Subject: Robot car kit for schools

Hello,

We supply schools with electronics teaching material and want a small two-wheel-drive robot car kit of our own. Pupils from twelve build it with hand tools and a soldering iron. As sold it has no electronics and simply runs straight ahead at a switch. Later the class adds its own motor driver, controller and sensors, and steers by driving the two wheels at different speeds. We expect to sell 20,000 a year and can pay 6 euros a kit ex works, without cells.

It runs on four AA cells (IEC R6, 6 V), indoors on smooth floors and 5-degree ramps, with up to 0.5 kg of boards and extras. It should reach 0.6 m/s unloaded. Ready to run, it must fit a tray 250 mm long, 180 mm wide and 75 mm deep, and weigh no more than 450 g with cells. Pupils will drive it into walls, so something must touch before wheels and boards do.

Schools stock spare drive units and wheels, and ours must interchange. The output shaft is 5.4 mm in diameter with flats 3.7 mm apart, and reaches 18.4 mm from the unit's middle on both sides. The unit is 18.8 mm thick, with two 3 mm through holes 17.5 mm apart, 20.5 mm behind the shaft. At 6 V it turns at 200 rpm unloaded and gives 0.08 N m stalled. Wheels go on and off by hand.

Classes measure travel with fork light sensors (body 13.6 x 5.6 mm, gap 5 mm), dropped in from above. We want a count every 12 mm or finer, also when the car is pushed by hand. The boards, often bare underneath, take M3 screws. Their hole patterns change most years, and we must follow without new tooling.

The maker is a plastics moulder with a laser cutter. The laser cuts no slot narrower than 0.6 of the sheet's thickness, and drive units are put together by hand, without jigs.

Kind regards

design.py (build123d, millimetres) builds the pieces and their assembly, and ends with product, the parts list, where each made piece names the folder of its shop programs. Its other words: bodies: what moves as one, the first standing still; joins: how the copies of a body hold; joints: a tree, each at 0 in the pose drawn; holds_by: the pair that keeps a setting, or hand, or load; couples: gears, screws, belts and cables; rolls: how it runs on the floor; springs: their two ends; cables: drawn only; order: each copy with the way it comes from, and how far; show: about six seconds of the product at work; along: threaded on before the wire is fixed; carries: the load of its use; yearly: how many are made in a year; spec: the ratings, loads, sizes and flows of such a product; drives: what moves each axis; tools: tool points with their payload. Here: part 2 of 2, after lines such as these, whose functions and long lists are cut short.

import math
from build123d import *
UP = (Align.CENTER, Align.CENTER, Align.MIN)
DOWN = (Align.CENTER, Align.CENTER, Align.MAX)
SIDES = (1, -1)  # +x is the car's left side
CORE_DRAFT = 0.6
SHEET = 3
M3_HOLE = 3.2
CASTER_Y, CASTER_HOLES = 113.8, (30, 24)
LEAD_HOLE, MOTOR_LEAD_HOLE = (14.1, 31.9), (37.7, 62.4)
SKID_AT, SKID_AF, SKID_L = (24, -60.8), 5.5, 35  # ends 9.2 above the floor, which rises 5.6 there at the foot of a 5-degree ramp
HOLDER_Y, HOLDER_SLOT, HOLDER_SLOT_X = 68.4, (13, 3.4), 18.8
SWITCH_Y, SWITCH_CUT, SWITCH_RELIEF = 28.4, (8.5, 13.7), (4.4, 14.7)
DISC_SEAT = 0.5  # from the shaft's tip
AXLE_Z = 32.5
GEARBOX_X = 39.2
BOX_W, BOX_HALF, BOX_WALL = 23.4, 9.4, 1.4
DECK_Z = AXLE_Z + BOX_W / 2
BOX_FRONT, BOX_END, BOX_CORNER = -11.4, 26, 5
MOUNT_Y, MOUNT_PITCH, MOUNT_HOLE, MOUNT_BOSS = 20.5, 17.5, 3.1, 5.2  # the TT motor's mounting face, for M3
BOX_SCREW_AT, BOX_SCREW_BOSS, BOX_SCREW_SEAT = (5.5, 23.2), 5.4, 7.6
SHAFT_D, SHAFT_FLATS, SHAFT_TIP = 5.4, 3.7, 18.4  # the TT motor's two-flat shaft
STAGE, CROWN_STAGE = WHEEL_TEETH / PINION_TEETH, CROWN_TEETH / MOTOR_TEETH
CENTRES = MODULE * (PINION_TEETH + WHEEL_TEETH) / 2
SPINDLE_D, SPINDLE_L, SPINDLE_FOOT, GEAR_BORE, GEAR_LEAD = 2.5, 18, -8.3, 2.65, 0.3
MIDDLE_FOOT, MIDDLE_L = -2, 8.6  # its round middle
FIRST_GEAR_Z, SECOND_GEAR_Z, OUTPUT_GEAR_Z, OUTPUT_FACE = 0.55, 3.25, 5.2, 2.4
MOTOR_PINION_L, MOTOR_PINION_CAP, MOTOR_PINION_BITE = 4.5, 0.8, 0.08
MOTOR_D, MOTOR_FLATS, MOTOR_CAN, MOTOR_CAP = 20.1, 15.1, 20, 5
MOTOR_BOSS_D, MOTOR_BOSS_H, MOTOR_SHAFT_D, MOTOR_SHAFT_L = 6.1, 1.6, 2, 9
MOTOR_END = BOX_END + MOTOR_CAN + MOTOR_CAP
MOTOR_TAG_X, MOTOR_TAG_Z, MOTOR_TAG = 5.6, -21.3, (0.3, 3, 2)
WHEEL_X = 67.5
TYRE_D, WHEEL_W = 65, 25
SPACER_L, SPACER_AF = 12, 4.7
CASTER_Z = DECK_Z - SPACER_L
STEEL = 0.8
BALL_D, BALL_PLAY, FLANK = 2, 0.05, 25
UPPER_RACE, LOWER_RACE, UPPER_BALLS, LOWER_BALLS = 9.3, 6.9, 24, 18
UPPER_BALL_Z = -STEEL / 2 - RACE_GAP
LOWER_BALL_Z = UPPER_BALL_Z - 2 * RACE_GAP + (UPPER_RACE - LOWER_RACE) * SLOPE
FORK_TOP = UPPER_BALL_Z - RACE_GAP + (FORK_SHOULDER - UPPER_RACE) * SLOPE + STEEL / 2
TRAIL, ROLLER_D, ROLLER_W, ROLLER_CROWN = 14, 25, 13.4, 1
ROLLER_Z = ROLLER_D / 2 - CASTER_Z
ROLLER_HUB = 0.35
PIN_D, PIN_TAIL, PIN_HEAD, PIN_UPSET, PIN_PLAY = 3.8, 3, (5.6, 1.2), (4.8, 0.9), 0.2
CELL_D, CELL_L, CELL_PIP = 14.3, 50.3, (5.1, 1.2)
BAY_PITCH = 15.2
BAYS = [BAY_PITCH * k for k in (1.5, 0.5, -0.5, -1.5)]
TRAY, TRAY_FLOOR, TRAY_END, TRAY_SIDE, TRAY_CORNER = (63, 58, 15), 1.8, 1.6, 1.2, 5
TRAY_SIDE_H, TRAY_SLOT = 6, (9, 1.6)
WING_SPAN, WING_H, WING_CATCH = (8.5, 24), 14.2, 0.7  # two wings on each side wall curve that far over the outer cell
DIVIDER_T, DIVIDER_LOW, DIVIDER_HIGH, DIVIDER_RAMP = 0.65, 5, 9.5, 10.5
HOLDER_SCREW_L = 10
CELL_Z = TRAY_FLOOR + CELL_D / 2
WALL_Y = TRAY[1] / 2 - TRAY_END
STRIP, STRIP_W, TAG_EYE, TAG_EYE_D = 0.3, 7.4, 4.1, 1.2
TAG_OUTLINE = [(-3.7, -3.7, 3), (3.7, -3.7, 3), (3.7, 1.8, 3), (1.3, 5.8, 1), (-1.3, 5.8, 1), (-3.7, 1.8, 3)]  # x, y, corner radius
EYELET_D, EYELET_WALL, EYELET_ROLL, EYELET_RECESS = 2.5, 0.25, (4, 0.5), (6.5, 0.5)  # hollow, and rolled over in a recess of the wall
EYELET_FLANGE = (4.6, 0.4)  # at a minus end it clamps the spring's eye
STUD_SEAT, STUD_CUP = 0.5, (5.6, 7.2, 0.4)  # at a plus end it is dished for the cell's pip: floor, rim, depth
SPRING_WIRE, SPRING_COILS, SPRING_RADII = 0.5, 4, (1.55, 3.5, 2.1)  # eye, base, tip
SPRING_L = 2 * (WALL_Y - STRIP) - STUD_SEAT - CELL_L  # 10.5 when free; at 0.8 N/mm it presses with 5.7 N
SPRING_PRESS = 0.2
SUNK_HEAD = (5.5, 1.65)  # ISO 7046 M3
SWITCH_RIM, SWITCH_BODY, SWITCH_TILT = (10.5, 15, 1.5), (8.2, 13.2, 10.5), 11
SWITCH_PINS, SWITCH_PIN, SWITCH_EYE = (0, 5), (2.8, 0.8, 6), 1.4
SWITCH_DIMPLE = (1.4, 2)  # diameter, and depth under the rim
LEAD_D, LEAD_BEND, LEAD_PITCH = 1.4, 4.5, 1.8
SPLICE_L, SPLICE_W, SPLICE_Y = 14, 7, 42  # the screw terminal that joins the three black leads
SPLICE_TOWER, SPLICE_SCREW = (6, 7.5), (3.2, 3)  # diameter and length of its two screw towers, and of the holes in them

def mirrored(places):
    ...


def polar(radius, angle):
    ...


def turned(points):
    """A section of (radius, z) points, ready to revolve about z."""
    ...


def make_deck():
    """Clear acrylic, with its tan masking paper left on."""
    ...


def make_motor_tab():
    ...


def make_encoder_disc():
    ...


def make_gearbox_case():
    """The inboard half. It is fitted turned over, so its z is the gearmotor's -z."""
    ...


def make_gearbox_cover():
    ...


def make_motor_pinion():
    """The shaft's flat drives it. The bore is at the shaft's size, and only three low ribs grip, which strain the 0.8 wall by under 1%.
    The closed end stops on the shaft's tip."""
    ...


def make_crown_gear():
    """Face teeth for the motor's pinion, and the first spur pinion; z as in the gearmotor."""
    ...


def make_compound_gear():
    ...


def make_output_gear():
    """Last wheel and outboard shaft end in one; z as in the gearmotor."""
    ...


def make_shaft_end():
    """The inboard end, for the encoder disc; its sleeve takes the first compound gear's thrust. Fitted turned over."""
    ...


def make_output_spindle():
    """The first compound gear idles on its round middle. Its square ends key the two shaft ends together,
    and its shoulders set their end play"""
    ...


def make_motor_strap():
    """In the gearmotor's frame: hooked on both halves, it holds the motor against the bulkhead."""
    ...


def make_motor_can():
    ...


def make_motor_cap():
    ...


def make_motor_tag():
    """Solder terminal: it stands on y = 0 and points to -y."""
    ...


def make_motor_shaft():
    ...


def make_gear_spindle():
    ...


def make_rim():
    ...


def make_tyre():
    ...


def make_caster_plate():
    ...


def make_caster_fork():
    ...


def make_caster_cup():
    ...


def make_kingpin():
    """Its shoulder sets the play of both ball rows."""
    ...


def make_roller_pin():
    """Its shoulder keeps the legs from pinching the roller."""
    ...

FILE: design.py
def make_roller():
    half, radius, bore = ROLLER_W / 2, ROLLER_D / 2, (PIN_D + PIN_PLAY) / 2
    with BuildPart() as roller:
        with BuildSketch(Plane.XZ) as section:
            with BuildLine():
                ThreePointArc((radius - ROLLER_CROWN, -half), (radius, 0), (radius - ROLLER_CROWN, half))
                side = [(radius - ROLLER_CROWN, half), (bore + 1.8, half), (bore + 1.5, half + ROLLER_HUB), (bore + 0.3, half + ROLLER_HUB), (bore, half)]
                Polyline(*side, *[(r, -z) for r, z in reversed(side)])
            make_face()
            fillet(section.vertices().group_by(Axis.X)[-1], 1)
        revolve(axis=Axis.Z)
    return roller.part


def make_ball():
    with BuildPart() as ball:
        Sphere(BALL_D / 2)
    return ball.part


# ---------------------------------------------------------------- cell holder

def holder_wing():
    """Section of the wing on the +x wall: it curves in over the cell, and has a lead-in on top."""
    outer, inner, start = TRAY[0] / 2, TRAY[0] / 2 - TRAY_SIDE, CELL_Z - 1
    reach = CELL_D / 2 - WING_CATCH
    catch = (BAYS[0] + reach, CELL_Z + math.sqrt((CELL_D / 2 + 0.05) ** 2 - reach ** 2))
    top = (catch[0] + 0.7, WING_H)
    with BuildSketch(Plane.XZ) as wing:
        with BuildLine():
            Polyline((inner, start), (inner, TRAY_SIDE_H), (outer, TRAY_SIDE_H), (outer, start))
            TangentArc((inner, start), catch, tangent=(0, 1))
            TangentArc((outer, start), top, tangent=(0, 1))
            Polyline(catch, (catch[0] + 0.2, WING_H - 0.4), top)
        make_face()
    return wing.sketch


def make_holder_tray():
    (width, length, height), wing = TRAY, holder_wing()
    with BuildPart() as divider:
        with BuildSketch(Plane.YZ):
            ramp, peak = WALL_Y - DIVIDER_RAMP, WALL_Y - 1  # the links pass behind the peaks
            half = [(WALL_Y, 0), (WALL_Y, DIVIDER_LOW), (peak + 0.4, DIVIDER_LOW), (peak, DIVIDER_HIGH), (ramp, DIVIDER_LOW)]
            Polygon(*half, *[(-y, z) for y, z in reversed(half)], align=None)
        extrude(amount=DIVIDER_T, both=True)
        with BuildSketch(Plane.XZ):
            Trapezoid(DIVIDER_T + 0.2, DIVIDER_HIGH, 90 - CORE_DRAFT, align=(Align.CENTER, Align.MIN))
        extrude(amount=length, both=True, mode=Mode.INTERSECT)
    with BuildPart() as wings:
        extrude(Pos(0, sum(WING_SPAN) / 2) * wing, amount=(WING_SPAN[1] - WING_SPAN[0]) / 2, both=True)
        mirror(about=Plane.XZ)
        mirror(about=Plane.YZ)
    with BuildPart() as tray:
        with BuildSketch(Plane.XZ) as end:
            Rectangle(width, height, align=(Align.CENTER, Align.MIN))
            fillet(end.vertices().group_by(Axis.Y)[-1], TRAY_CORNER)
        extrude(amount=length / 2, both=True)
        with Locations((0, 0, TRAY_FLOOR)):
            Box(width - 2 * TRAY_SIDE, 2 * WALL_Y, height, align=UP, mode=Mode.SUBTRACT)
        with Locations((0, 0, TRAY_SIDE_H)):  # the side walls are low, with a finger notch between their wings
            Box(width, 2 * WALL_Y, height, align=UP, mode=Mode.SUBTRACT)
        add(wings.part)
        with GridLocations(BAY_PITCH, 0, 3, 1):
            add(divider.part)
        with Locations((BAYS[0], 0, TRAY_FLOOR), (BAYS[-1], 0, TRAY_FLOOR)):
            CounterSinkHole(M3_HOLE / 2, SUNK_HEAD[0] / 2 + 0.4, counter_sink_angle=90)
        with Locations((BAYS[-1], TRAY_SLOT[1] / 2 - WALL_Y, 0)):  # under the plus tag
            Box(*TRAY_SLOT, TRAY_FLOOR, align=UP, mode=Mode.SUBTRACT)
        with Locations(*[Location((x, side * length / 2, CELL_Z), (90 * side, 0, 0)) for x in BAYS for side in SIDES]):
            Cylinder(EYELET_RECESS[0] / 2, EYELET_RECESS[1], align=UP, mode=Mode.SUBTRACT)
            Cylinder(EYELET_D / 2 + 0.05, TRAY_END, align=UP, mode=Mode.SUBTRACT)
        with BuildSketch(Plane.XZ):  # the two leads leave through the front wall
            with Locations((BAYS[0], CELL_Z + TAG_EYE), (BAYS[-1], CELL_Z + TAG_EYE)):
                Circle(LEAD_D / 2 + 0.1)
        extrude(amount=length, mode=Mode.SUBTRACT)
    return tray.part


def make_cell_link():
    """Joins one bay's spring to the next bay's stud."""
    with BuildPart() as link:
        with BuildSketch():
            SlotCenterToCenter(BAY_PITCH, STRIP_W)
            with GridLocations(BAY_PITCH, 0, 2, 1):
                Circle(EYELET_D / 2 + 0.05, mode=Mode.SUBTRACT)
        extrude(amount=STRIP)
    return link.part


def make_lead_tag():
    with BuildPart() as tag:
        with BuildSketch() as plan:
            Polygon(*[corner[:2] for corner in TAG_OUTLINE], align=None)
            for x, y, radius in TAG_OUTLINE:
                fillet(plan.vertices().sort_by_distance((x, y))[0], radius)
            Circle(EYELET_D / 2 + 0.05, mode=Mode.SUBTRACT)
            with Locations((0, TAG_EYE)):
                Circle(TAG_EYE_D / 2, mode=Mode.SUBTRACT)
        extrude(amount=STRIP)
    return tag.part


def eyelet(flange):
    """A brass tube through strip and wall, rolled over outside. z = 0 is the strip's face; flange: the (radius, z) corners on the cell's side."""
    tube, bore, back = EYELET_D / 2, EYELET_D / 2 - EYELET_WALL, EYELET_RECESS[1] - TRAY_END - STRIP
    roll, rim = EYELET_ROLL[0] / 2, back - EYELET_ROLL[1]
    with BuildPart() as body:
        with BuildSketch(Plane.XZ) as section:
            Polygon((bore, rim), (roll, rim), (roll, back), (tube, back), (tube, flange[0][1]), *flange, (bore, flange[-1][1]), align=None)
            fillet(section.vertices().group_by(Axis.Y)[0], 0.7 * EYELET_ROLL[1])
        revolve(axis=Axis.Z)
    return body.part


def make_contact_stud():
    """The plus contact: the cell's pip sits in its dish, so the cell lifts only when it is pushed back against its spring."""
    floor, rim, depth = STUD_CUP[0] / 2, STUD_CUP[1] / 2, STUD_CUP[2]
    return eyelet([(floor + 0.2, 0), (rim, STUD_SEAT + depth - 0.2), (rim, STUD_SEAT + depth), (floor + depth, STUD_SEAT + depth), (floor, STUD_SEAT)])


def make_spring_eyelet():
    """Clamps a spring's eye onto its link or tag."""
    radius, top = EYELET_FLANGE[0] / 2, SPRING_WIRE + EYELET_FLANGE[1]
    return eyelet([(radius, SPRING_WIRE), (radius, top - 0.2), (radius - 0.3, top)])


def make_cell_spring():
    """Conical, as fitted. The wire begins as a flat eye under the eyelet's flange, and spirals out to the base coil."""
    (eye, base, tip), low, high, steps = SPRING_RADII, SPRING_WIRE / 2, SPRING_L + SPRING_PRESS - SPRING_WIRE / 2, 12
    stretches = [(0.75, (eye, low), (eye + 0.1, low)), (1, (eye + 0.1, low), (base, low)),
                 (SPRING_COILS, (base, low), (tip, high)), (0.5, (tip, high), (tip - 0.2, high))]  # turns, from and to (radius, z)
    course = [Vector(a) + (Vector(b) - Vector(a)) * k / (turns * steps) for turns, a, b in stretches for k in range(round(turns * steps))]
    with BuildPart() as spring:
        with BuildLine():
            wire = Spline(*[(*polar(p.X, 2 * math.pi * k / steps), p.Y) for k, p in enumerate(course)])
        with BuildSketch(Plane(wire @ 0, z_dir=wire % 0)):
            Circle(SPRING_WIRE / 2)
        sweep()
    return spring.part


def make_cell():
    with BuildPart() as cell:
        Cylinder(CELL_D / 2, CELL_L - CELL_PIP[1], align=UP)
        chamfer(cell.edges().filter_by(GeomType.CIRCLE), 0.4)
        Cylinder(CELL_PIP[0] / 2, CELL_L, align=UP)
    return cell.part


# ---------------------------------------------------------------- switch and fasteners

def make_switch_housing():
    width, length, depth = SWITCH_BODY
    catch = SWITCH_RELIEF[1] / 2
    with BuildPart() as housing:
        Box(*SWITCH_RIM, align=UP)
        fillet(housing.edges().filter_by(Axis.Z), 1)
        chamfer(housing.faces().sort_by(Axis.Z)[-1].edges(), 0.4)
        Box(*SWITCH_BODY, align=DOWN)
        with BuildSketch(Plane.YZ):  # snap arms, which catch under the deck
            Polygon((length / 2 - 0.1, 1 - depth), (catch + 0.4, -SHEET - 0.5), (catch + 0.4, -SHEET), (catch, -SHEET), (catch, -1),
                    (catch - 0.4, -1), (catch - 0.4, -SHEET - 1), (length / 2 - 0.1, 3.5 - depth), align=None)
            mirror(about=Plane.YZ)
        extrude(amount=SWITCH_RELIEF[0] / 2 - 0.3, both=True)
        with Locations((0, 0, -4)):
            Box(width - 1.4, length - 2, depth, align=UP, mode=Mode.SUBTRACT)
        with Locations(Location((0, 0, SWITCH_RIM[2] / 2), (0, 90, 0))):
            Cylinder(0.65, width - 0.2, mode=Mode.SUBTRACT)
        with Locations(*[Location((side * width / 2, 0, -SWITCH_DIMPLE[1]), (0, 90, 0)) for side in SIDES]):
            Cylinder(SWITCH_DIMPLE[0] / 2, 0.6, mode=Mode.SUBTRACT)
    return housing.part


def make_switch_rocker():
    radius, slope = SWITCH_BODY[1] / 2 - 1.15, math.tan(math.radians(SWITCH_TILT))
    top = SWITCH_RIM[2] / 2 + 1.2
    with BuildPart() as rocker:
        with BuildSketch(Plane.YZ):
            Circle(radius)
            Polygon((0, top), (-radius, top + radius * slope), (-radius, -2), (radius, -2), (radius, top + radius * slope), align=None, mode=Mode.INTERSECT)
        extrude(amount=SWITCH_BODY[0] / 2 - 0.85, both=True)
        Cylinder(0.6, SWITCH_BODY[0] - 0.3, rotation=(0, 90, 0))
    return rocker.part


def make_switch_pin():
    with BuildPart() as pin:
        Box(*SWITCH_PIN, align=DOWN)
        with Locations(Location((0, 0, SWITCH_EYE - SWITCH_PIN[2]), (90, 0, 0))):
            Cylinder(0.6, 1, mode=Mode.SUBTRACT)
    return pin.part


def make_lead_terminal():
    """One pole of a terminal strip, with the leads along x and its screws facing down. Only its outside is drawn."""
    with BuildPart() as terminal:
        Box(SPLICE_L, SPLICE_W, SPLICE_W)
        with Locations((0, 0, -SPLICE_TOWER[1])), GridLocations(SPLICE_L / 2, 0, 2, 1):
            Cylinder(SPLICE_TOWER[0] / 2, SPLICE_TOWER[1], align=UP)
            Cylinder(SPLICE_SCREW[0] / 2, SPLICE_SCREW[1], align=UP, mode=Mode.SUBTRACT)
    return terminal.part


def cross_recess(top, span):
    with BuildPart() as recess:
        with Locations((0, 0, top)):
            Box(span, span / 5, span / 2, align=DOWN)
            Box(span / 5, span, span / 2, align=DOWN)
            Cone(span / 6, span / 2, span / 2, align=DOWN, mode=Mode.INTERSECT)
    return recess.part


def pan_screw(diameter, length, head, height, point):
    """Cross-recessed pan head; point is the tip's diameter and length."""
    recess = cross_recess(height, 0.55 * head)
    with BuildPart() as screw:
        with BuildSketch(Plane.XZ):
            with BuildLine():
                Polyline((0.29 * head, height), (0, height), (0, -length), (point[0] / 2, -length), (diameter / 2, point[1] - length),
                         (diameter / 2, 0), (head / 2, 0), (head / 2, 0.45 * height))
                TangentArc((head / 2, 0.45 * height), (0.29 * head, height), tangent=(0, 1))
            make_face()
        revolve(axis=Axis.Z)
        add(recess, mode=Mode.SUBTRACT)
    return screw.part


def make_motor_screw():
    return pan_screw(3, 30, 5.6, 2.4, (2.3, 0.36))


def make_caster_screw():
    return pan_screw(3, 6, 5.6, 2.4, (2.3, 0.36))


def make_deck_screw():
    return pan_screw(3, 8, 5.6, 2.4, (2.3, 0.36))


def make_gearbox_screw():
    return pan_screw(2, 14, 3.8, 1.66, (0.4, 1.6))


def make_holder_screw():
    head, recess = SUNK_HEAD[0] / 2, cross_recess(0, 3)
    section = turned([(0, 0), (0, -HOLDER_SCREW_L), (1.15, -HOLDER_SCREW_L), (1.5, 0.35 - HOLDER_SCREW_L),
                      (1.5, -SUNK_HEAD[1]), (head, head - 1.5 - SUNK_HEAD[1]), (head, 0)])
    with BuildPart() as screw:
        revolve(section, Axis.Z)
        add(recess, mode=Mode.SUBTRACT)
    return screw.part


def threaded_hexagon(flats, length):
    with BuildPart() as hexagon:
        Cylinder(0.59 * flats, length, align=UP)
        chamfer(hexagon.edges().filter_by(GeomType.CIRCLE), 0.08 * flats)
        with BuildSketch():
            RegularPolygon(flats / 2, 6, major_radius=False)
        extrude(amount=length, mode=Mode.INTERSECT)
        Hole(1.5)
    return hexagon.part


def make_nut():
    return threaded_hexagon(5.5, 2.4)


def make_spacer():
    return threaded_hexagon(SPACER_AF, SPACER_L)


def make_skid():
    return threaded_hexagon(SKID_AF, SKID_L)


# ---------------------------------------------------------------- places

DECK_TOP = DECK_Z + SHEET
TURNED_OVER = Rot(0, 180, 0)
GEARMOTORS = [Location((side * GEARBOX_X, 0, AXLE_Z), (0, 90 * side, 0)) for side in SIDES]
MOTORS = [place * Location((0, BOX_END, 0), (90, 0, 0)) for place in GEARMOTORS]
WHEELS = [Location((side * WHEEL_X, 0, AXLE_Z), (0, 90 * side, 0)) for side in SIDES]
MOUNTS = [(side, AXLE_Z + level * MOUNT_PITCH / 2) for side in SIDES for level in SIDES]
TAB_X = [side * (GEARBOX_X + way * (BOX_HALF + SHEET / 2)) for side in SIDES for way in SIDES]
CASTER = Pos(0, CASTER_Y, CASTER_Z)
CASTER_POSTS = [(x * CASTER_HOLES[0] / 2, CASTER_Y + y * CASTER_HOLES[1] / 2) for x in SIDES for y in SIDES]
SKID_POSTS = mirrored([SKID_AT])
ROLLER = CASTER * Location((0, TRAIL, ROLLER_Z), (0, 90, 0))
HOLDER = Pos(0, HOLDER_Y, DECK_TOP)
MINUS_ENDS = [(x, -1 if k % 2 == 0 else 1) for k, x in enumerate(BAYS)]  # each bay, and the wall that its spring stands on
LINKS = [((a + b) / 2, end) for a, (b, end) in zip(BAYS, MINUS_ENDS[1:])]
SWITCH = Pos(0, SWITCH_Y, DECK_TOP)
PIN_EYE_Z = DECK_TOP - SWITCH_BODY[2] - SWITCH_PIN[2] + SWITCH_EYE
SPLICE_Z = DECK_Z - 1 - LEAD_BEND


def on_wall(x, end, inset=0.0):
    """A place on the inside of the holder's front (-1) or rear (1) wall, with z pointing into the bay."""
    return HOLDER * Location((x, end * (WALL_Y - inset), CELL_Z), (90 * end, 0, 0))


if __name__ == "__main__":
    tab, disc, rim, tyre = make_motor_tab(), make_encoder_disc(), make_rim(), make_tyre()
    case, cover, strap = make_gearbox_case(), make_gearbox_cover(), make_motor_strap()
    can, cap, tag, shaft = make_motor_can(), make_motor_cap(), make_motor_tag(), make_motor_shaft()
    pinion, crown, compound, output = make_motor_pinion(), make_crown_gear(), make_compound_gear(), make_output_gear()
    shaft_end, output_spindle, spindle = make_shaft_end(), make_output_spindle(), make_gear_spindle()
    link, lead_tag, spring, cell = make_cell_link(), make_lead_tag(), make_cell_spring(), make_cell()
    stud, spring_eyelet = make_contact_stud(), make_spring_eyelet()
    long_screw, short_screw, box_screw, sunk_screw = make_motor_screw(), make_caster_screw(), make_gearbox_screw(), make_holder_screw()
    deck_screw, nut, spacer, ball, switch_pin = make_deck_screw(), make_nut(), make_spacer(), make_ball(), make_switch_pin()
    skid = make_skid()
    assembly = Compound(children=[
        Pos(0, 0, DECK_Z) * make_deck(),  # Deck-1
        *[Plane((x - SHEET / 2, MOUNT_Y, DECK_TOP), x_dir=(0, 1, 0), z_dir=(1, 0, 0)).location * tab for x in TAB_X],  # Motor tab
        *[place * TURNED_OVER * case for place in GEARMOTORS],  # Gearbox case
        *[place * cover for place in GEARMOTORS],  # Gearbox cover
        *[place * Pos(x, y, BOX_SCREW_SEAT) * box_screw for place in GEARMOTORS for x, y in mirrored([BOX_SCREW_AT])],  # Gearbox screw
        *[place * strap for place in GEARMOTORS],  # Motor strap
        *[place * can for place in MOTORS],  # Motor
        *[place * cap for place in MOTORS],  # Motor cap
        *[place * Pos(x * MOTOR_TAG_X, -MOTOR_FLATS / 2, MOTOR_TAG_Z) * tag for place in MOTORS for x in SIDES],  # Motor tag
        *[place * shaft for place in MOTORS],  # Motor shaft
        *[place * Pos(0, 0, MOTOR_SHAFT_L - MOTOR_PINION_L) * pinion for place in MOTORS],  # Motor pinion
        *[place * Pos(0, CENTRES, SPINDLE_FOOT) * spindle for place in GEARMOTORS],  # Gear spindle
        *[place * Pos(0, CENTRES, 0) * crown for place in GEARMOTORS],  # Crown gear
        *[place * Location((0, 0, FIRST_GEAR_Z), (0, 0, 180)) * compound for place in GEARMOTORS],  # Compound gear
        *[place * Pos(0, CENTRES, SECOND_GEAR_Z) * compound for place in GEARMOTORS],  # Compound gear
        *[place * output for place in GEARMOTORS],  # Output gear
        *[place * Pos(0, 0, MIDDLE_FOOT) * output_spindle for place in GEARMOTORS],  # Output spindle
        *[place * TURNED_OVER * shaft_end for place in GEARMOTORS],  # Shaft end
        *[place * Pos(0, 0, DISC_SEAT - SHAFT_TIP) * disc for place in GEARMOTORS],  # Encoder disc
        *[place * rim for place in WHEELS],  # Rim
        *[place * tyre for place in WHEELS],  # Tyre
        *[Location((side * (GEARBOX_X + BOX_HALF + SHEET), MOUNT_Y, z), (0, 90 * side, 0)) * long_screw for side, z in MOUNTS],  # Motor screw
        *[Location((side * (GEARBOX_X - BOX_HALF - SHEET), MOUNT_Y, z), (0, -90 * side, 90)) * nut for side, z in MOUNTS],  # Nut
        CASTER * make_caster_plate(),  # Caster plate-1
        CASTER * make_caster_fork(),  # Caster fork-1
        CASTER * make_caster_cup(),  # Caster cup-1
        CASTER * make_kingpin(),  # Kingpin-1
        *[CASTER * Pos(0, 0, UPPER_BALL_Z) * place * ball for place in PolarLocations(UPPER_RACE, UPPER_BALLS)],  # Ball
        *[CASTER * Pos(0, 0, LOWER_BALL_Z) * place * ball for place in PolarLocations(LOWER_RACE, LOWER_BALLS)],  # Ball
        ROLLER * make_roller(),  # Roller-1
        ROLLER * make_roller_pin(),  # Roller pin-1
        *[Pos(x, y, CASTER_Z) * spacer for x, y in CASTER_POSTS],  # Spacer
        *[Pos(x, y, CASTER_Z - STEEL) * TURNED_OVER * short_screw for x, y in CASTER_POSTS],  # Caster screw
        *[Pos(x, y, DECK_TOP) * deck_screw for x, y in [*CASTER_POSTS, *SKID_POSTS]],  # Deck screw
        *[Pos(x, y, DECK_Z - SKID_L) * skid for x, y in SKID_POSTS],  # Skid
        HOLDER * make_holder_tray(),  # Holder tray-1
        *[on_wall(x, end) * link for x, end in LINKS],  # Cell link
        *[on_wall(x, -1) * Rot(0, 0, 180) * lead_tag for x in (BAYS[0], BAYS[-1])],  # Lead tag
        *[on_wall(x, -end, STRIP) * stud for x, end in MINUS_ENDS],  # Contact stud
        *[on_wall(x, end, STRIP) * spring_eyelet for x, end in MINUS_ENDS],  # Spring eyelet
        *[on_wall(x, end, STRIP) * spring for x, end in MINUS_ENDS],  # Cell spring
        *[on_wall(x, end, STRIP + SPRING_L) * cell for x, end in MINUS_ENDS],  # Cell
        *[HOLDER * Pos(x, 0, TRAY_FLOOR) * sunk_screw for x in (BAYS[0], BAYS[-1])],  # Holder screw
        *[Pos(x, HOLDER_Y, DECK_Z) * TURNED_OVER * nut for x in (BAYS[0], BAYS[-1])],  # Nut
        SWITCH * make_switch_housing(),  # Switch-1
        SWITCH * Location((0, 0, SWITCH_RIM[2] / 2), (-SWITCH_TILT, 0, 0)) * make_switch_rocker(),  # Switch rocker-1
        *[SWITCH * Pos(0, y, -SWITCH_BODY[2]) * switch_pin for y in SWITCH_PINS],  # Switch pin
        Pos(0, SPLICE_Y, SPLICE_Z) * make_lead_terminal(),  # Lead terminal-1
    ])


# ---------------------------------------------------------------- product

NAMES = ("left", "right")
AXLE = [1, 0, 0]
STALL_TORQUE = 0.08  # N m at the wheel
MOTOR = "brushed DC motor 130, 3-6 V, 9600 rpm, 0.15 A idle, 1 A stalled, 2 mm D shaft"
ROCKER = "rocker switch KCD11 15 x 10.5, 1-pole, 3 A, for a 3 mm panel"
SWIVEL = "swivel castor, top plate 38 x 32, holes 30 x 24, 25 x 13 nylon, 32 high, 10 kg"
CELL_HOLDER = "battery holder 4 x AA, 63 x 58 x 15, riveted springs, leads, 6 V"
PAPER, YELLOW, WHITE = "#b5a67c plastic", "#e6dc3c plastic", "white plastic"
BALLS = [f"Ball-{k + 1}" for k in range(UPPER_BALLS + LOWER_BALLS)]


def copies(name, *numbers):
    return [f"{name}-{n}" for n in numbers]


def put(names, way, travel):
    return {"put": [names] if isinstance(names, str) else names, "from": list(way), "travel": travel}


def made(folder, material, finish, **more):
    return {"folder": folder, "material": material, "finish": finish, **more}


def part_of(unit, material, finish, grams, **more):
    return {"bought": unit, "material": material, "finish": finish, "grams": grams, **more}


def drive_side(n, side, name):
    """Bodies, joints, couples, joins and the assembly of one gearmotor with its wheel."""
    x, out = side * GEARBOX_X, (side, 0, 0)
    wheel, second, first, crown, rotor = (f"{name} {part}" for part in ("wheel", "second gear", "first gear", "crown gear", "rotor"))
    first_gear, second_gear = copies("Compound gear", n, n + 2)

    def hinge(body, y, axis=AXLE):
        return {"name": body, "type": "hinge", "on": "chassis", "moves": body, "at": [x, y, AXLE_Z], "axis": axis}

    return {
        "bodies": {
            wheel: [f"{piece}-{n}" for piece in ("Output gear", "Output spindle", "Shaft end", "Encoder disc", "Rim", "Tyre")],
            second: [second_gear], first: [first_gear], crown: [f"Crown gear-{n}"], rotor: [f"Motor shaft-{n}", f"Motor pinion-{n}"]},
        "joints": [hinge(wheel, 0), hinge(second, CENTRES), hinge(first, 0), hinge(crown, CENTRES), hinge(rotor, BOX_END, [0, 1, 0])],
        "couples": [
            {"follows": second, "drive": wheel, "ratio": -STAGE, "between": [second_gear, f"Output gear-{n}"]},
            {"follows": first, "drive": second, "ratio": -STAGE, "between": [first_gear, second_gear]},
            {"follows": crown, "drive": first, "ratio": -STAGE, "between": [f"Crown gear-{n}", first_gear]},
            {"follows": rotor, "drive": crown, "ratio": side * CROWN_STAGE, "between": [f"Motor pinion-{n}", f"Crown gear-{n}"]}],
        "drives": [{"joint": wheel, "by": [f"Motor-{n}", f"Motor shaft-{n}"], "rated": STALL_TORQUE / 4, "peak": STALL_TORQUE, "speed": 1200}],
        "joins": [[f"{a}-{n}", f"{b}-{n}", how] for a, b, how in (
            ("Motor pinion", "Motor shaft", "press"), ("Gear spindle", "Gearbox case", "press"), ("Output spindle", "Shaft end", "press"),
            ("Output gear", "Output spindle", "press"), ("Encoder disc", "Shaft end", "press"), ("Rim", "Output gear", "press"),
            ("Motor strap", "Gearbox case", "snap"), ("Motor strap", "Gearbox cover", "snap"),
            ("Tyre", "Rim", "clamp"))],
        "order": [
            {"group": f"{name} gearmotor", "steps": [
                {"put": [f"Gearbox case-{n}"]},
                put(f"Gear spindle-{n}", out, 20), put(f"Shaft end-{n}", out, 30), put(f"Output spindle-{n}", out, 20), put(f"Crown gear-{n}", out, 20),
                {"group": f"{name} motor", "steps": [
                    {"put": [f"Motor-{n}", f"Motor cap-{n}", f"Motor shaft-{n}", *copies("Motor tag", 2 * n - 1, 2 * n)]},
                    put(f"Motor pinion-{n}", (0, -1, 0), 10)]},
                put(f"@{name} motor", out, 25), put(first_gear, out, 20), put(second_gear, out, 20), put(f"Output gear-{n}", out, 15),
                put(f"Gearbox cover-{n}", out, 25), put(copies("Gearbox screw", 2 * n - 1, 2 * n), out, 20),
                put(f"Motor strap-{n}", (0, 1, 0), 30), put(f"Encoder disc-{n}", (-side, 0, 0), 10)]},
            put(copies("Motor tab", 2 * n - 1, 2 * n), (0, 0, 1), 35), put(f"@{name} gearmotor", (0, 0, -1), 35),
            put(copies("Motor screw", 2 * n - 1, 2 * n), out, 35), put(copies("Nut", 2 * n - 1, 2 * n), (-side, 0, 0), 8)],
        "last": [
            {"group": f"{name} wheel", "steps": [{"put": [f"Rim-{n}"]}, put(f"Tyre-{n}", out, 35)]},
            put(f"@{name} wheel", out, 20)],
    }


DRIVE_SIDES = [drive_side(n + 1, side, name) for n, (side, name) in enumerate(zip(SIDES, NAMES))]


def both_sides(key):
    return [item for side in DRIVE_SIDES for item in side[key]]


def lead(colour, *points):
    return {"d": LEAD_D, "finish": f"{colour} plastic", "through": [["chassis", list(at), list(way)] for at, way in points]}


def on_side(side, points):
    """Points and directions given for the +x side, on that side."""
    return [((side * x, y, z), (side * u, v, w)) for (x, y, z), (u, v, w) in points]


def down_through_deck(x, y):
    return [((x, y, DECK_TOP), (0, 0, -1)), ((x, y, DECK_Z - 1), (0, 0, -1))]


def from_holder():
    """From a lead tag through the front wall, and down through the deck beside the switch."""
    x, z, hole_x, hole_y = BAYS[0], DECK_TOP + CELL_Z + TAG_EYE, LEAD_HOLE[0] - LEAD_PITCH / 2, LEAD_HOLE[1]
    return [((x, HOLDER_Y - WALL_Y + STRIP, z), (0, -1, 0)), ((x, HOLDER_Y - TRAY[1] / 2 - 0.5, z), (0, -1, 0)),
            (((x + hole_x) / 2, hole_y + 0.5, z - 3), (-0.75, -0.3, -0.6)), *down_through_deck(hole_x, hole_y)]


def from_motor(level):
    """From the upper (1) or lower (-1) tag, up through the spare hole behind the motor, forward beside the holder, and down beside the switch.
    The two holes take any pull off the solder, and keep the lead clear of the can, the tyre and the disc."""
    tag = (GEARBOX_X - MOTOR_FLATS / 2 - MOTOR_TAG[1] + 1, BOX_END - MOTOR_TAG_Z, AXLE_Z + level * MOTOR_TAG_X)
    x, y = MOTOR_LEAD_HOLE[0] + level * LEAD_PITCH / 2, MOTOR_LEAD_HOLE[1] - level * LEAD_PITCH / 4
    down_x, down_y = LEAD_HOLE[0] + LEAD_PITCH / 2, LEAD_HOLE[1] - level * LEAD_PITCH / 2
    rise, top, turn = tag[2] + 1.5 * LEAD_BEND, DECK_TOP + LEAD_BEND, 1.5 * LEAD_BEND + level * LEAD_PITCH / 2
    return [(tag, (0, 1, 0)), ((tag[0], MOTOR_END, tag[2]), (0, 1, 0)), ((x, y, rise), (0, 0, 1)), ((x, y, DECK_TOP), (0, 0, 1)),
            ((x, y - LEAD_BEND, top), (0, -1, 0)), ((x, down_y + turn, top - 2), (0, -1, 0)), ((x - turn, down_y, top - 1), (-1, 0, 0.2)),
            ((down_x + LEAD_BEND, down_y, top), (-1, 0, 0)), *down_through_deck(down_x, down_y)]


def to_switch(points, pin):
    return [*points, ((SWITCH_PIN[0] / 2, SWITCH_Y + SWITCH_PINS[pin], PIN_EYE_Z), (-1, 0, 0))]


def to_splice(points, offset):
    (x, y, _), end_y = points[-1][0], SPLICE_Y + offset
    return [*points, ((x, y + LEAD_BEND, SPLICE_Z), (0, 1, 0)), ((x - (end_y - y - LEAD_BEND), end_y, SPLICE_Z), (-1, 0, 0)),
            ((SPLICE_L / 2, end_y, SPLICE_Z), (-1, 0, 0))]


product = {
    "name": "Two-wheel robot car kit",
    "yearly": 20000,
    "pieces": {
        "Deck": made("deck", "acrylic", PAPER),
        "Motor tab": made("motor_tab", "acrylic", PAPER),
        "Encoder disc": made("encoder_disc", "acrylic", PAPER),
        "Rim": made("rim", "ABS", "#e8c80e plastic"),
        "Tyre": made("tyre", "rubber NR", "black rubber"),
        "Gearbox case": made("gearbox_case", "ABS", YELLOW),
        "Gearbox cover": made("gearbox_cover", "ABS", YELLOW),
        "Motor strap": made("motor_strap", "TPU", "clear", flexible=True),
        "Motor pinion": made("motor_pinion", "acetal (POM)", WHITE),
        "Crown gear": made("crown_gear", "acetal (POM)", WHITE),
        "Compound gear": made("compound_gear", "acetal (POM)", WHITE),
        "Output gear": made("output_gear", "acetal (POM)", WHITE),
        "Shaft end": made("shaft_end", "acetal (POM)", WHITE),
        "Output spindle": made("output_spindle", "cold-heading steel C10C", "steel"),
        "Caster plate": part_of(SWIVEL, "steel", "zinc steel", 7.4),
        "Caster fork": part_of(SWIVEL, "steel", "zinc steel", 7.5),
        "Caster cup": part_of(SWIVEL, "steel", "zinc steel", 1.7),
        "Kingpin": part_of(SWIVEL, "steel", "zinc steel", 1.8),
        "Ball": part_of(SWIVEL, "steel", "chrome", 0.033),
        "Roller pin": part_of(SWIVEL, "steel", "zinc steel", 1.8),
        "Roller": part_of(SWIVEL, "nylon", WHITE, 6.9),
        "Holder tray": part_of(CELL_HOLDER, "PP", "black plastic", 9.6),
        "Cell link": part_of(CELL_HOLDER, "brass", "nickel", 0.37),
        "Lead tag": part_of(CELL_HOLDER, "brass", "nickel", 0.13),
        "Contact stud": part_of(CELL_HOLDER, "brass", "brass", 0.22),
        "Spring eyelet": part_of(CELL_HOLDER, "brass", "brass", 0.11),
        "Cell spring": part_of(CELL_HOLDER, "spring steel", "nickel", 0.15, flexible=True),
        "Motor": {"bought": MOTOR, "material": "steel", "finish": "zinc steel", "grams": 14.5},
        "Motor cap": {"bought": MOTOR, "material": "nylon", "finish": WHITE, "grams": 1.5},
        "Motor tag": {"bought": MOTOR, "material": "brass", "finish": "brass", "grams": 0.014},
        "Motor shaft": {"bought": MOTOR, "material": "steel", "finish": "steel", "grams": 0.9},
        "Switch": {"bought": ROCKER, "material": "pa66", "finish": WHITE, "grams": 1.2},
        "Switch rocker": {"bought": ROCKER, "material": "pa66", "finish": WHITE, "grams": 0.5},
        "Switch pin": {"bought": ROCKER, "material": "brass", "finish": "nickel", "grams": 0.1},
        "Lead terminal": {"bought": "terminal strip for 0.5 to 1.5 mm2, one pole, 14 x 7 x 11", "material": "brass", "finish": WHITE, "grams": 2},
        "Cell": {"bought": "CELL AA", "grams": 23},
        "Gear spindle": {"bought": "ISO2338 2.5x18"},
        "Gearbox screw": {"bought": "TAPPING 2x14"},
        "Motor screw": {"bought": "ISO7045 M3x30"},
        "Caster screw": {"bought": "ISO7045 M3x6"},  # these two are locked by a nylon patch on the thread, not drawn
        "Deck screw": {"bought": "ISO7045 M3x8"},
        "Holder screw": {"bought": "countersunk cross-recess screw ISO 7046 M3 x 10", "material": "steel", "finish": "zinc steel", "grams": 0.6,
                         "threads": [{"male": True, "d": 3, "pitch": 0.5, "from": [0, 0, -SUNK_HEAD[1]], "to": [0, 0, -HOLDER_SCREW_L]}]},
        "Nut": {"bought": "ISO4032 M3"},

        "Spacer": {"bought": "brass spacer M3 x 12, tapped through, 4.7 across flats", "material": "brass", "finish": "brass", "grams": 1.3,
                   "threads": [{"male": False, "d": 3, "pitch": 0.5, "from": [0, 0, z], "to": [0, 0, SPACER_L / 2]} for z in (0, SPACER_L)]},
        "Skid": {"bought": "nylon spacer M3 x 35, tapped at both ends, 5.5 across flats", "material": "nylon", "finish": WHITE, "grams": 0.8,
                 "threads": [{"male": False, "d": 3, "pitch": 0.5, "from": [0, 0, z], "to": [0, 0, abs(z - 10)]} for z in (0, SKID_L)]},
    },
    "bodies": {
        "chassis": ["Deck-1"],
        **{name: members for side in DRIVE_SIDES for name, members in side["bodies"].items()},
        "fork": ["Caster fork-1", "Roller pin-1"],
        "roller": ["Roller-1"],
        "rocker": ["Switch rocker-1"],
    },
    "joins": [
        *both_sides("joins"),
        ["Switch-1", "Deck-1", "snap"],
        # The outer cells snap in under the wings; every cell is also held between its spring and the dish of its plus contact.
        *[[f"Cell-{n}", "Holder tray-1", "snap"] for n in (1, 4)],
        *[[f"Cell-{n}", "Holder tray-1", "rests"] for n in (2, 3)],
    ],
    "joints": [
        *both_sides("joints"),
        {"name": "swivel", "type": "hinge", "on": "chassis", "moves": "fork", "at": [0, CASTER_Y, CASTER_Z + FORK_TOP], "axis": [0, 0, 1]},
        {"name": "roller", "type": "hinge", "on": "fork", "moves": "roller", "at": [0, CASTER_Y + TRAIL, ROLLER_D / 2], "axis": AXLE},
        {"name": "switch", "type": "hinge", "on": "chassis", "moves": "rocker", "at": [0, SWITCH_Y, DECK_TOP + SWITCH_RIM[2] / 2], "axis": AXLE,
         "range": [0, 2 * SWITCH_TILT], "holds_by": ["Switch-1", "Switch rocker-1"]},  # by the switch's own toggle spring
    ],
    "couples": both_sides("couples"),
    "springs": [{"copy": f"Cell spring-{bay + 1}", "from": ["chassis", list(on_wall(x, end, STRIP).position)],
                 "to": ["chassis", list(on_wall(x, end, STRIP + SPRING_L).position)]} for bay, (x, end) in enumerate(MINUS_ENDS)],
    "drives": both_sides("drives"),
    "rolls": {"along": [0, -1, 0], "wheels": [["left wheel", "Tyre-1"], ["right wheel", "Tyre-2"], ["roller", "Roller-1"]]},
    "tools": [{"on": "Deck-1", "at": [0, CASTER_Y / 3, DECK_TOP], "payload_kg": 0.5}],
    "carries": [{"on": ["Deck-1"], "newtons": 5}],
    # Supply: one rail, 6 V from four AA cells in series, with 1.1 ohm in cells and springs; leads 0.25 mm2, soldered, but clamped at the screw terminal; switch 3 A.
    # Plus: red holder lead, switch (the only stop), then a red lead to each motor's upper tag.
    # Minus: black holder lead, screw terminal, then a black lead to each motor's lower tag.
    # Each motor gets its own pair of leads on the bench, before it is bolted in; the free ends are threaded and joined last.
    # The gearmotors lie turned over against each other, so that this wiring rolls both wheels forward.
    # The kit is sold without a board, so it only drives straight ahead. To steer, the owner puts an H-bridge between
    # switch and motors, and fork sensors in the deck's crosses.
    "cables": [
        lead("red", *on_side(-1, to_switch(from_holder(), 1))),
        lead("black", *to_splice(from_holder(), -LEAD_D / 2)),
        *[lead("red", *on_side(side, to_switch(from_motor(1), 0))) for side in SIDES],
        *[lead("black", *on_side(side, to_splice(from_motor(-1), LEAD_D / 2))) for side in SIDES],
    ],
    "order": [
        {"put": ["Deck-1"]},
        {"group": "caster", "steps": [
            {"put": ["Caster plate-1", "Caster fork-1", "Caster cup-1", "Kingpin-1", *BALLS, "Roller-1", "Roller pin-1"]},
            put(copies("Spacer", 1, 2, 3, 4), (0, 0, 1), 10), put(copies("Caster screw", 1, 2, 3, 4), (0, 0, -1), 12)]},
        put("@caster", (0, 0, -1), 20), put(copies("Deck screw", 1, 2, 3, 4), (0, 0, 1), 12),
        put(copies("Skid", 1, 2), (0, 0, -1), 20), put(copies("Deck screw", 5, 6), (0, 0, 1), 12),
        *both_sides("order"),
        put(["Holder tray-1", *copies("Cell link", 1, 2, 3), *copies("Lead tag", 1, 2),
             *[f"{piece}-{n}" for piece in ("Contact stud", "Spring eyelet", "Cell spring") for n in (1, 2, 3, 4)]], (0, 0, 1), 20),
        put(copies("Holder screw", 1, 2), (0, 0, 1), 25), put(copies("Nut", 5, 6), (0, 0, -1), 10),
        put(["Switch-1", "Switch rocker-1", *copies("Switch pin", 1, 2)], (0, 0, 1), 20), put("Lead terminal-1", (0, 0, -1), 15),
        *both_sides("last"),
        *[{"put": [f"Cell-{bay + 1}"], "path": [[0, end * (STUD_CUP[2] + 0.1), 0], [0, 0, 20]]} for bay, (_, end) in enumerate(MINUS_ENDS)],
    ],
    "show": [
        {"move": {"swivel": 180}, "seconds": 1},
        {"move": {"switch": 2 * SWITCH_TILT}, "seconds": 0.5},
        {"move": {"roll": 70, "swivel": 360}, "seconds": 1.5},
        {"move": {"roll": 400}, "seconds": 2.5},
        {"move": {"switch": 0}, "seconds": 0.5},
    ],
    # Mass: an estimate, 304 g for the kit and 92 g for the cells.
    "spec": {"grams": 396, "volts": 6, "size": [164, 223, TYRE_D],
             "loads": [{"joint": f"{name} wheel", "newton_metres": STALL_TORQUE} for name in NAMES]},
}
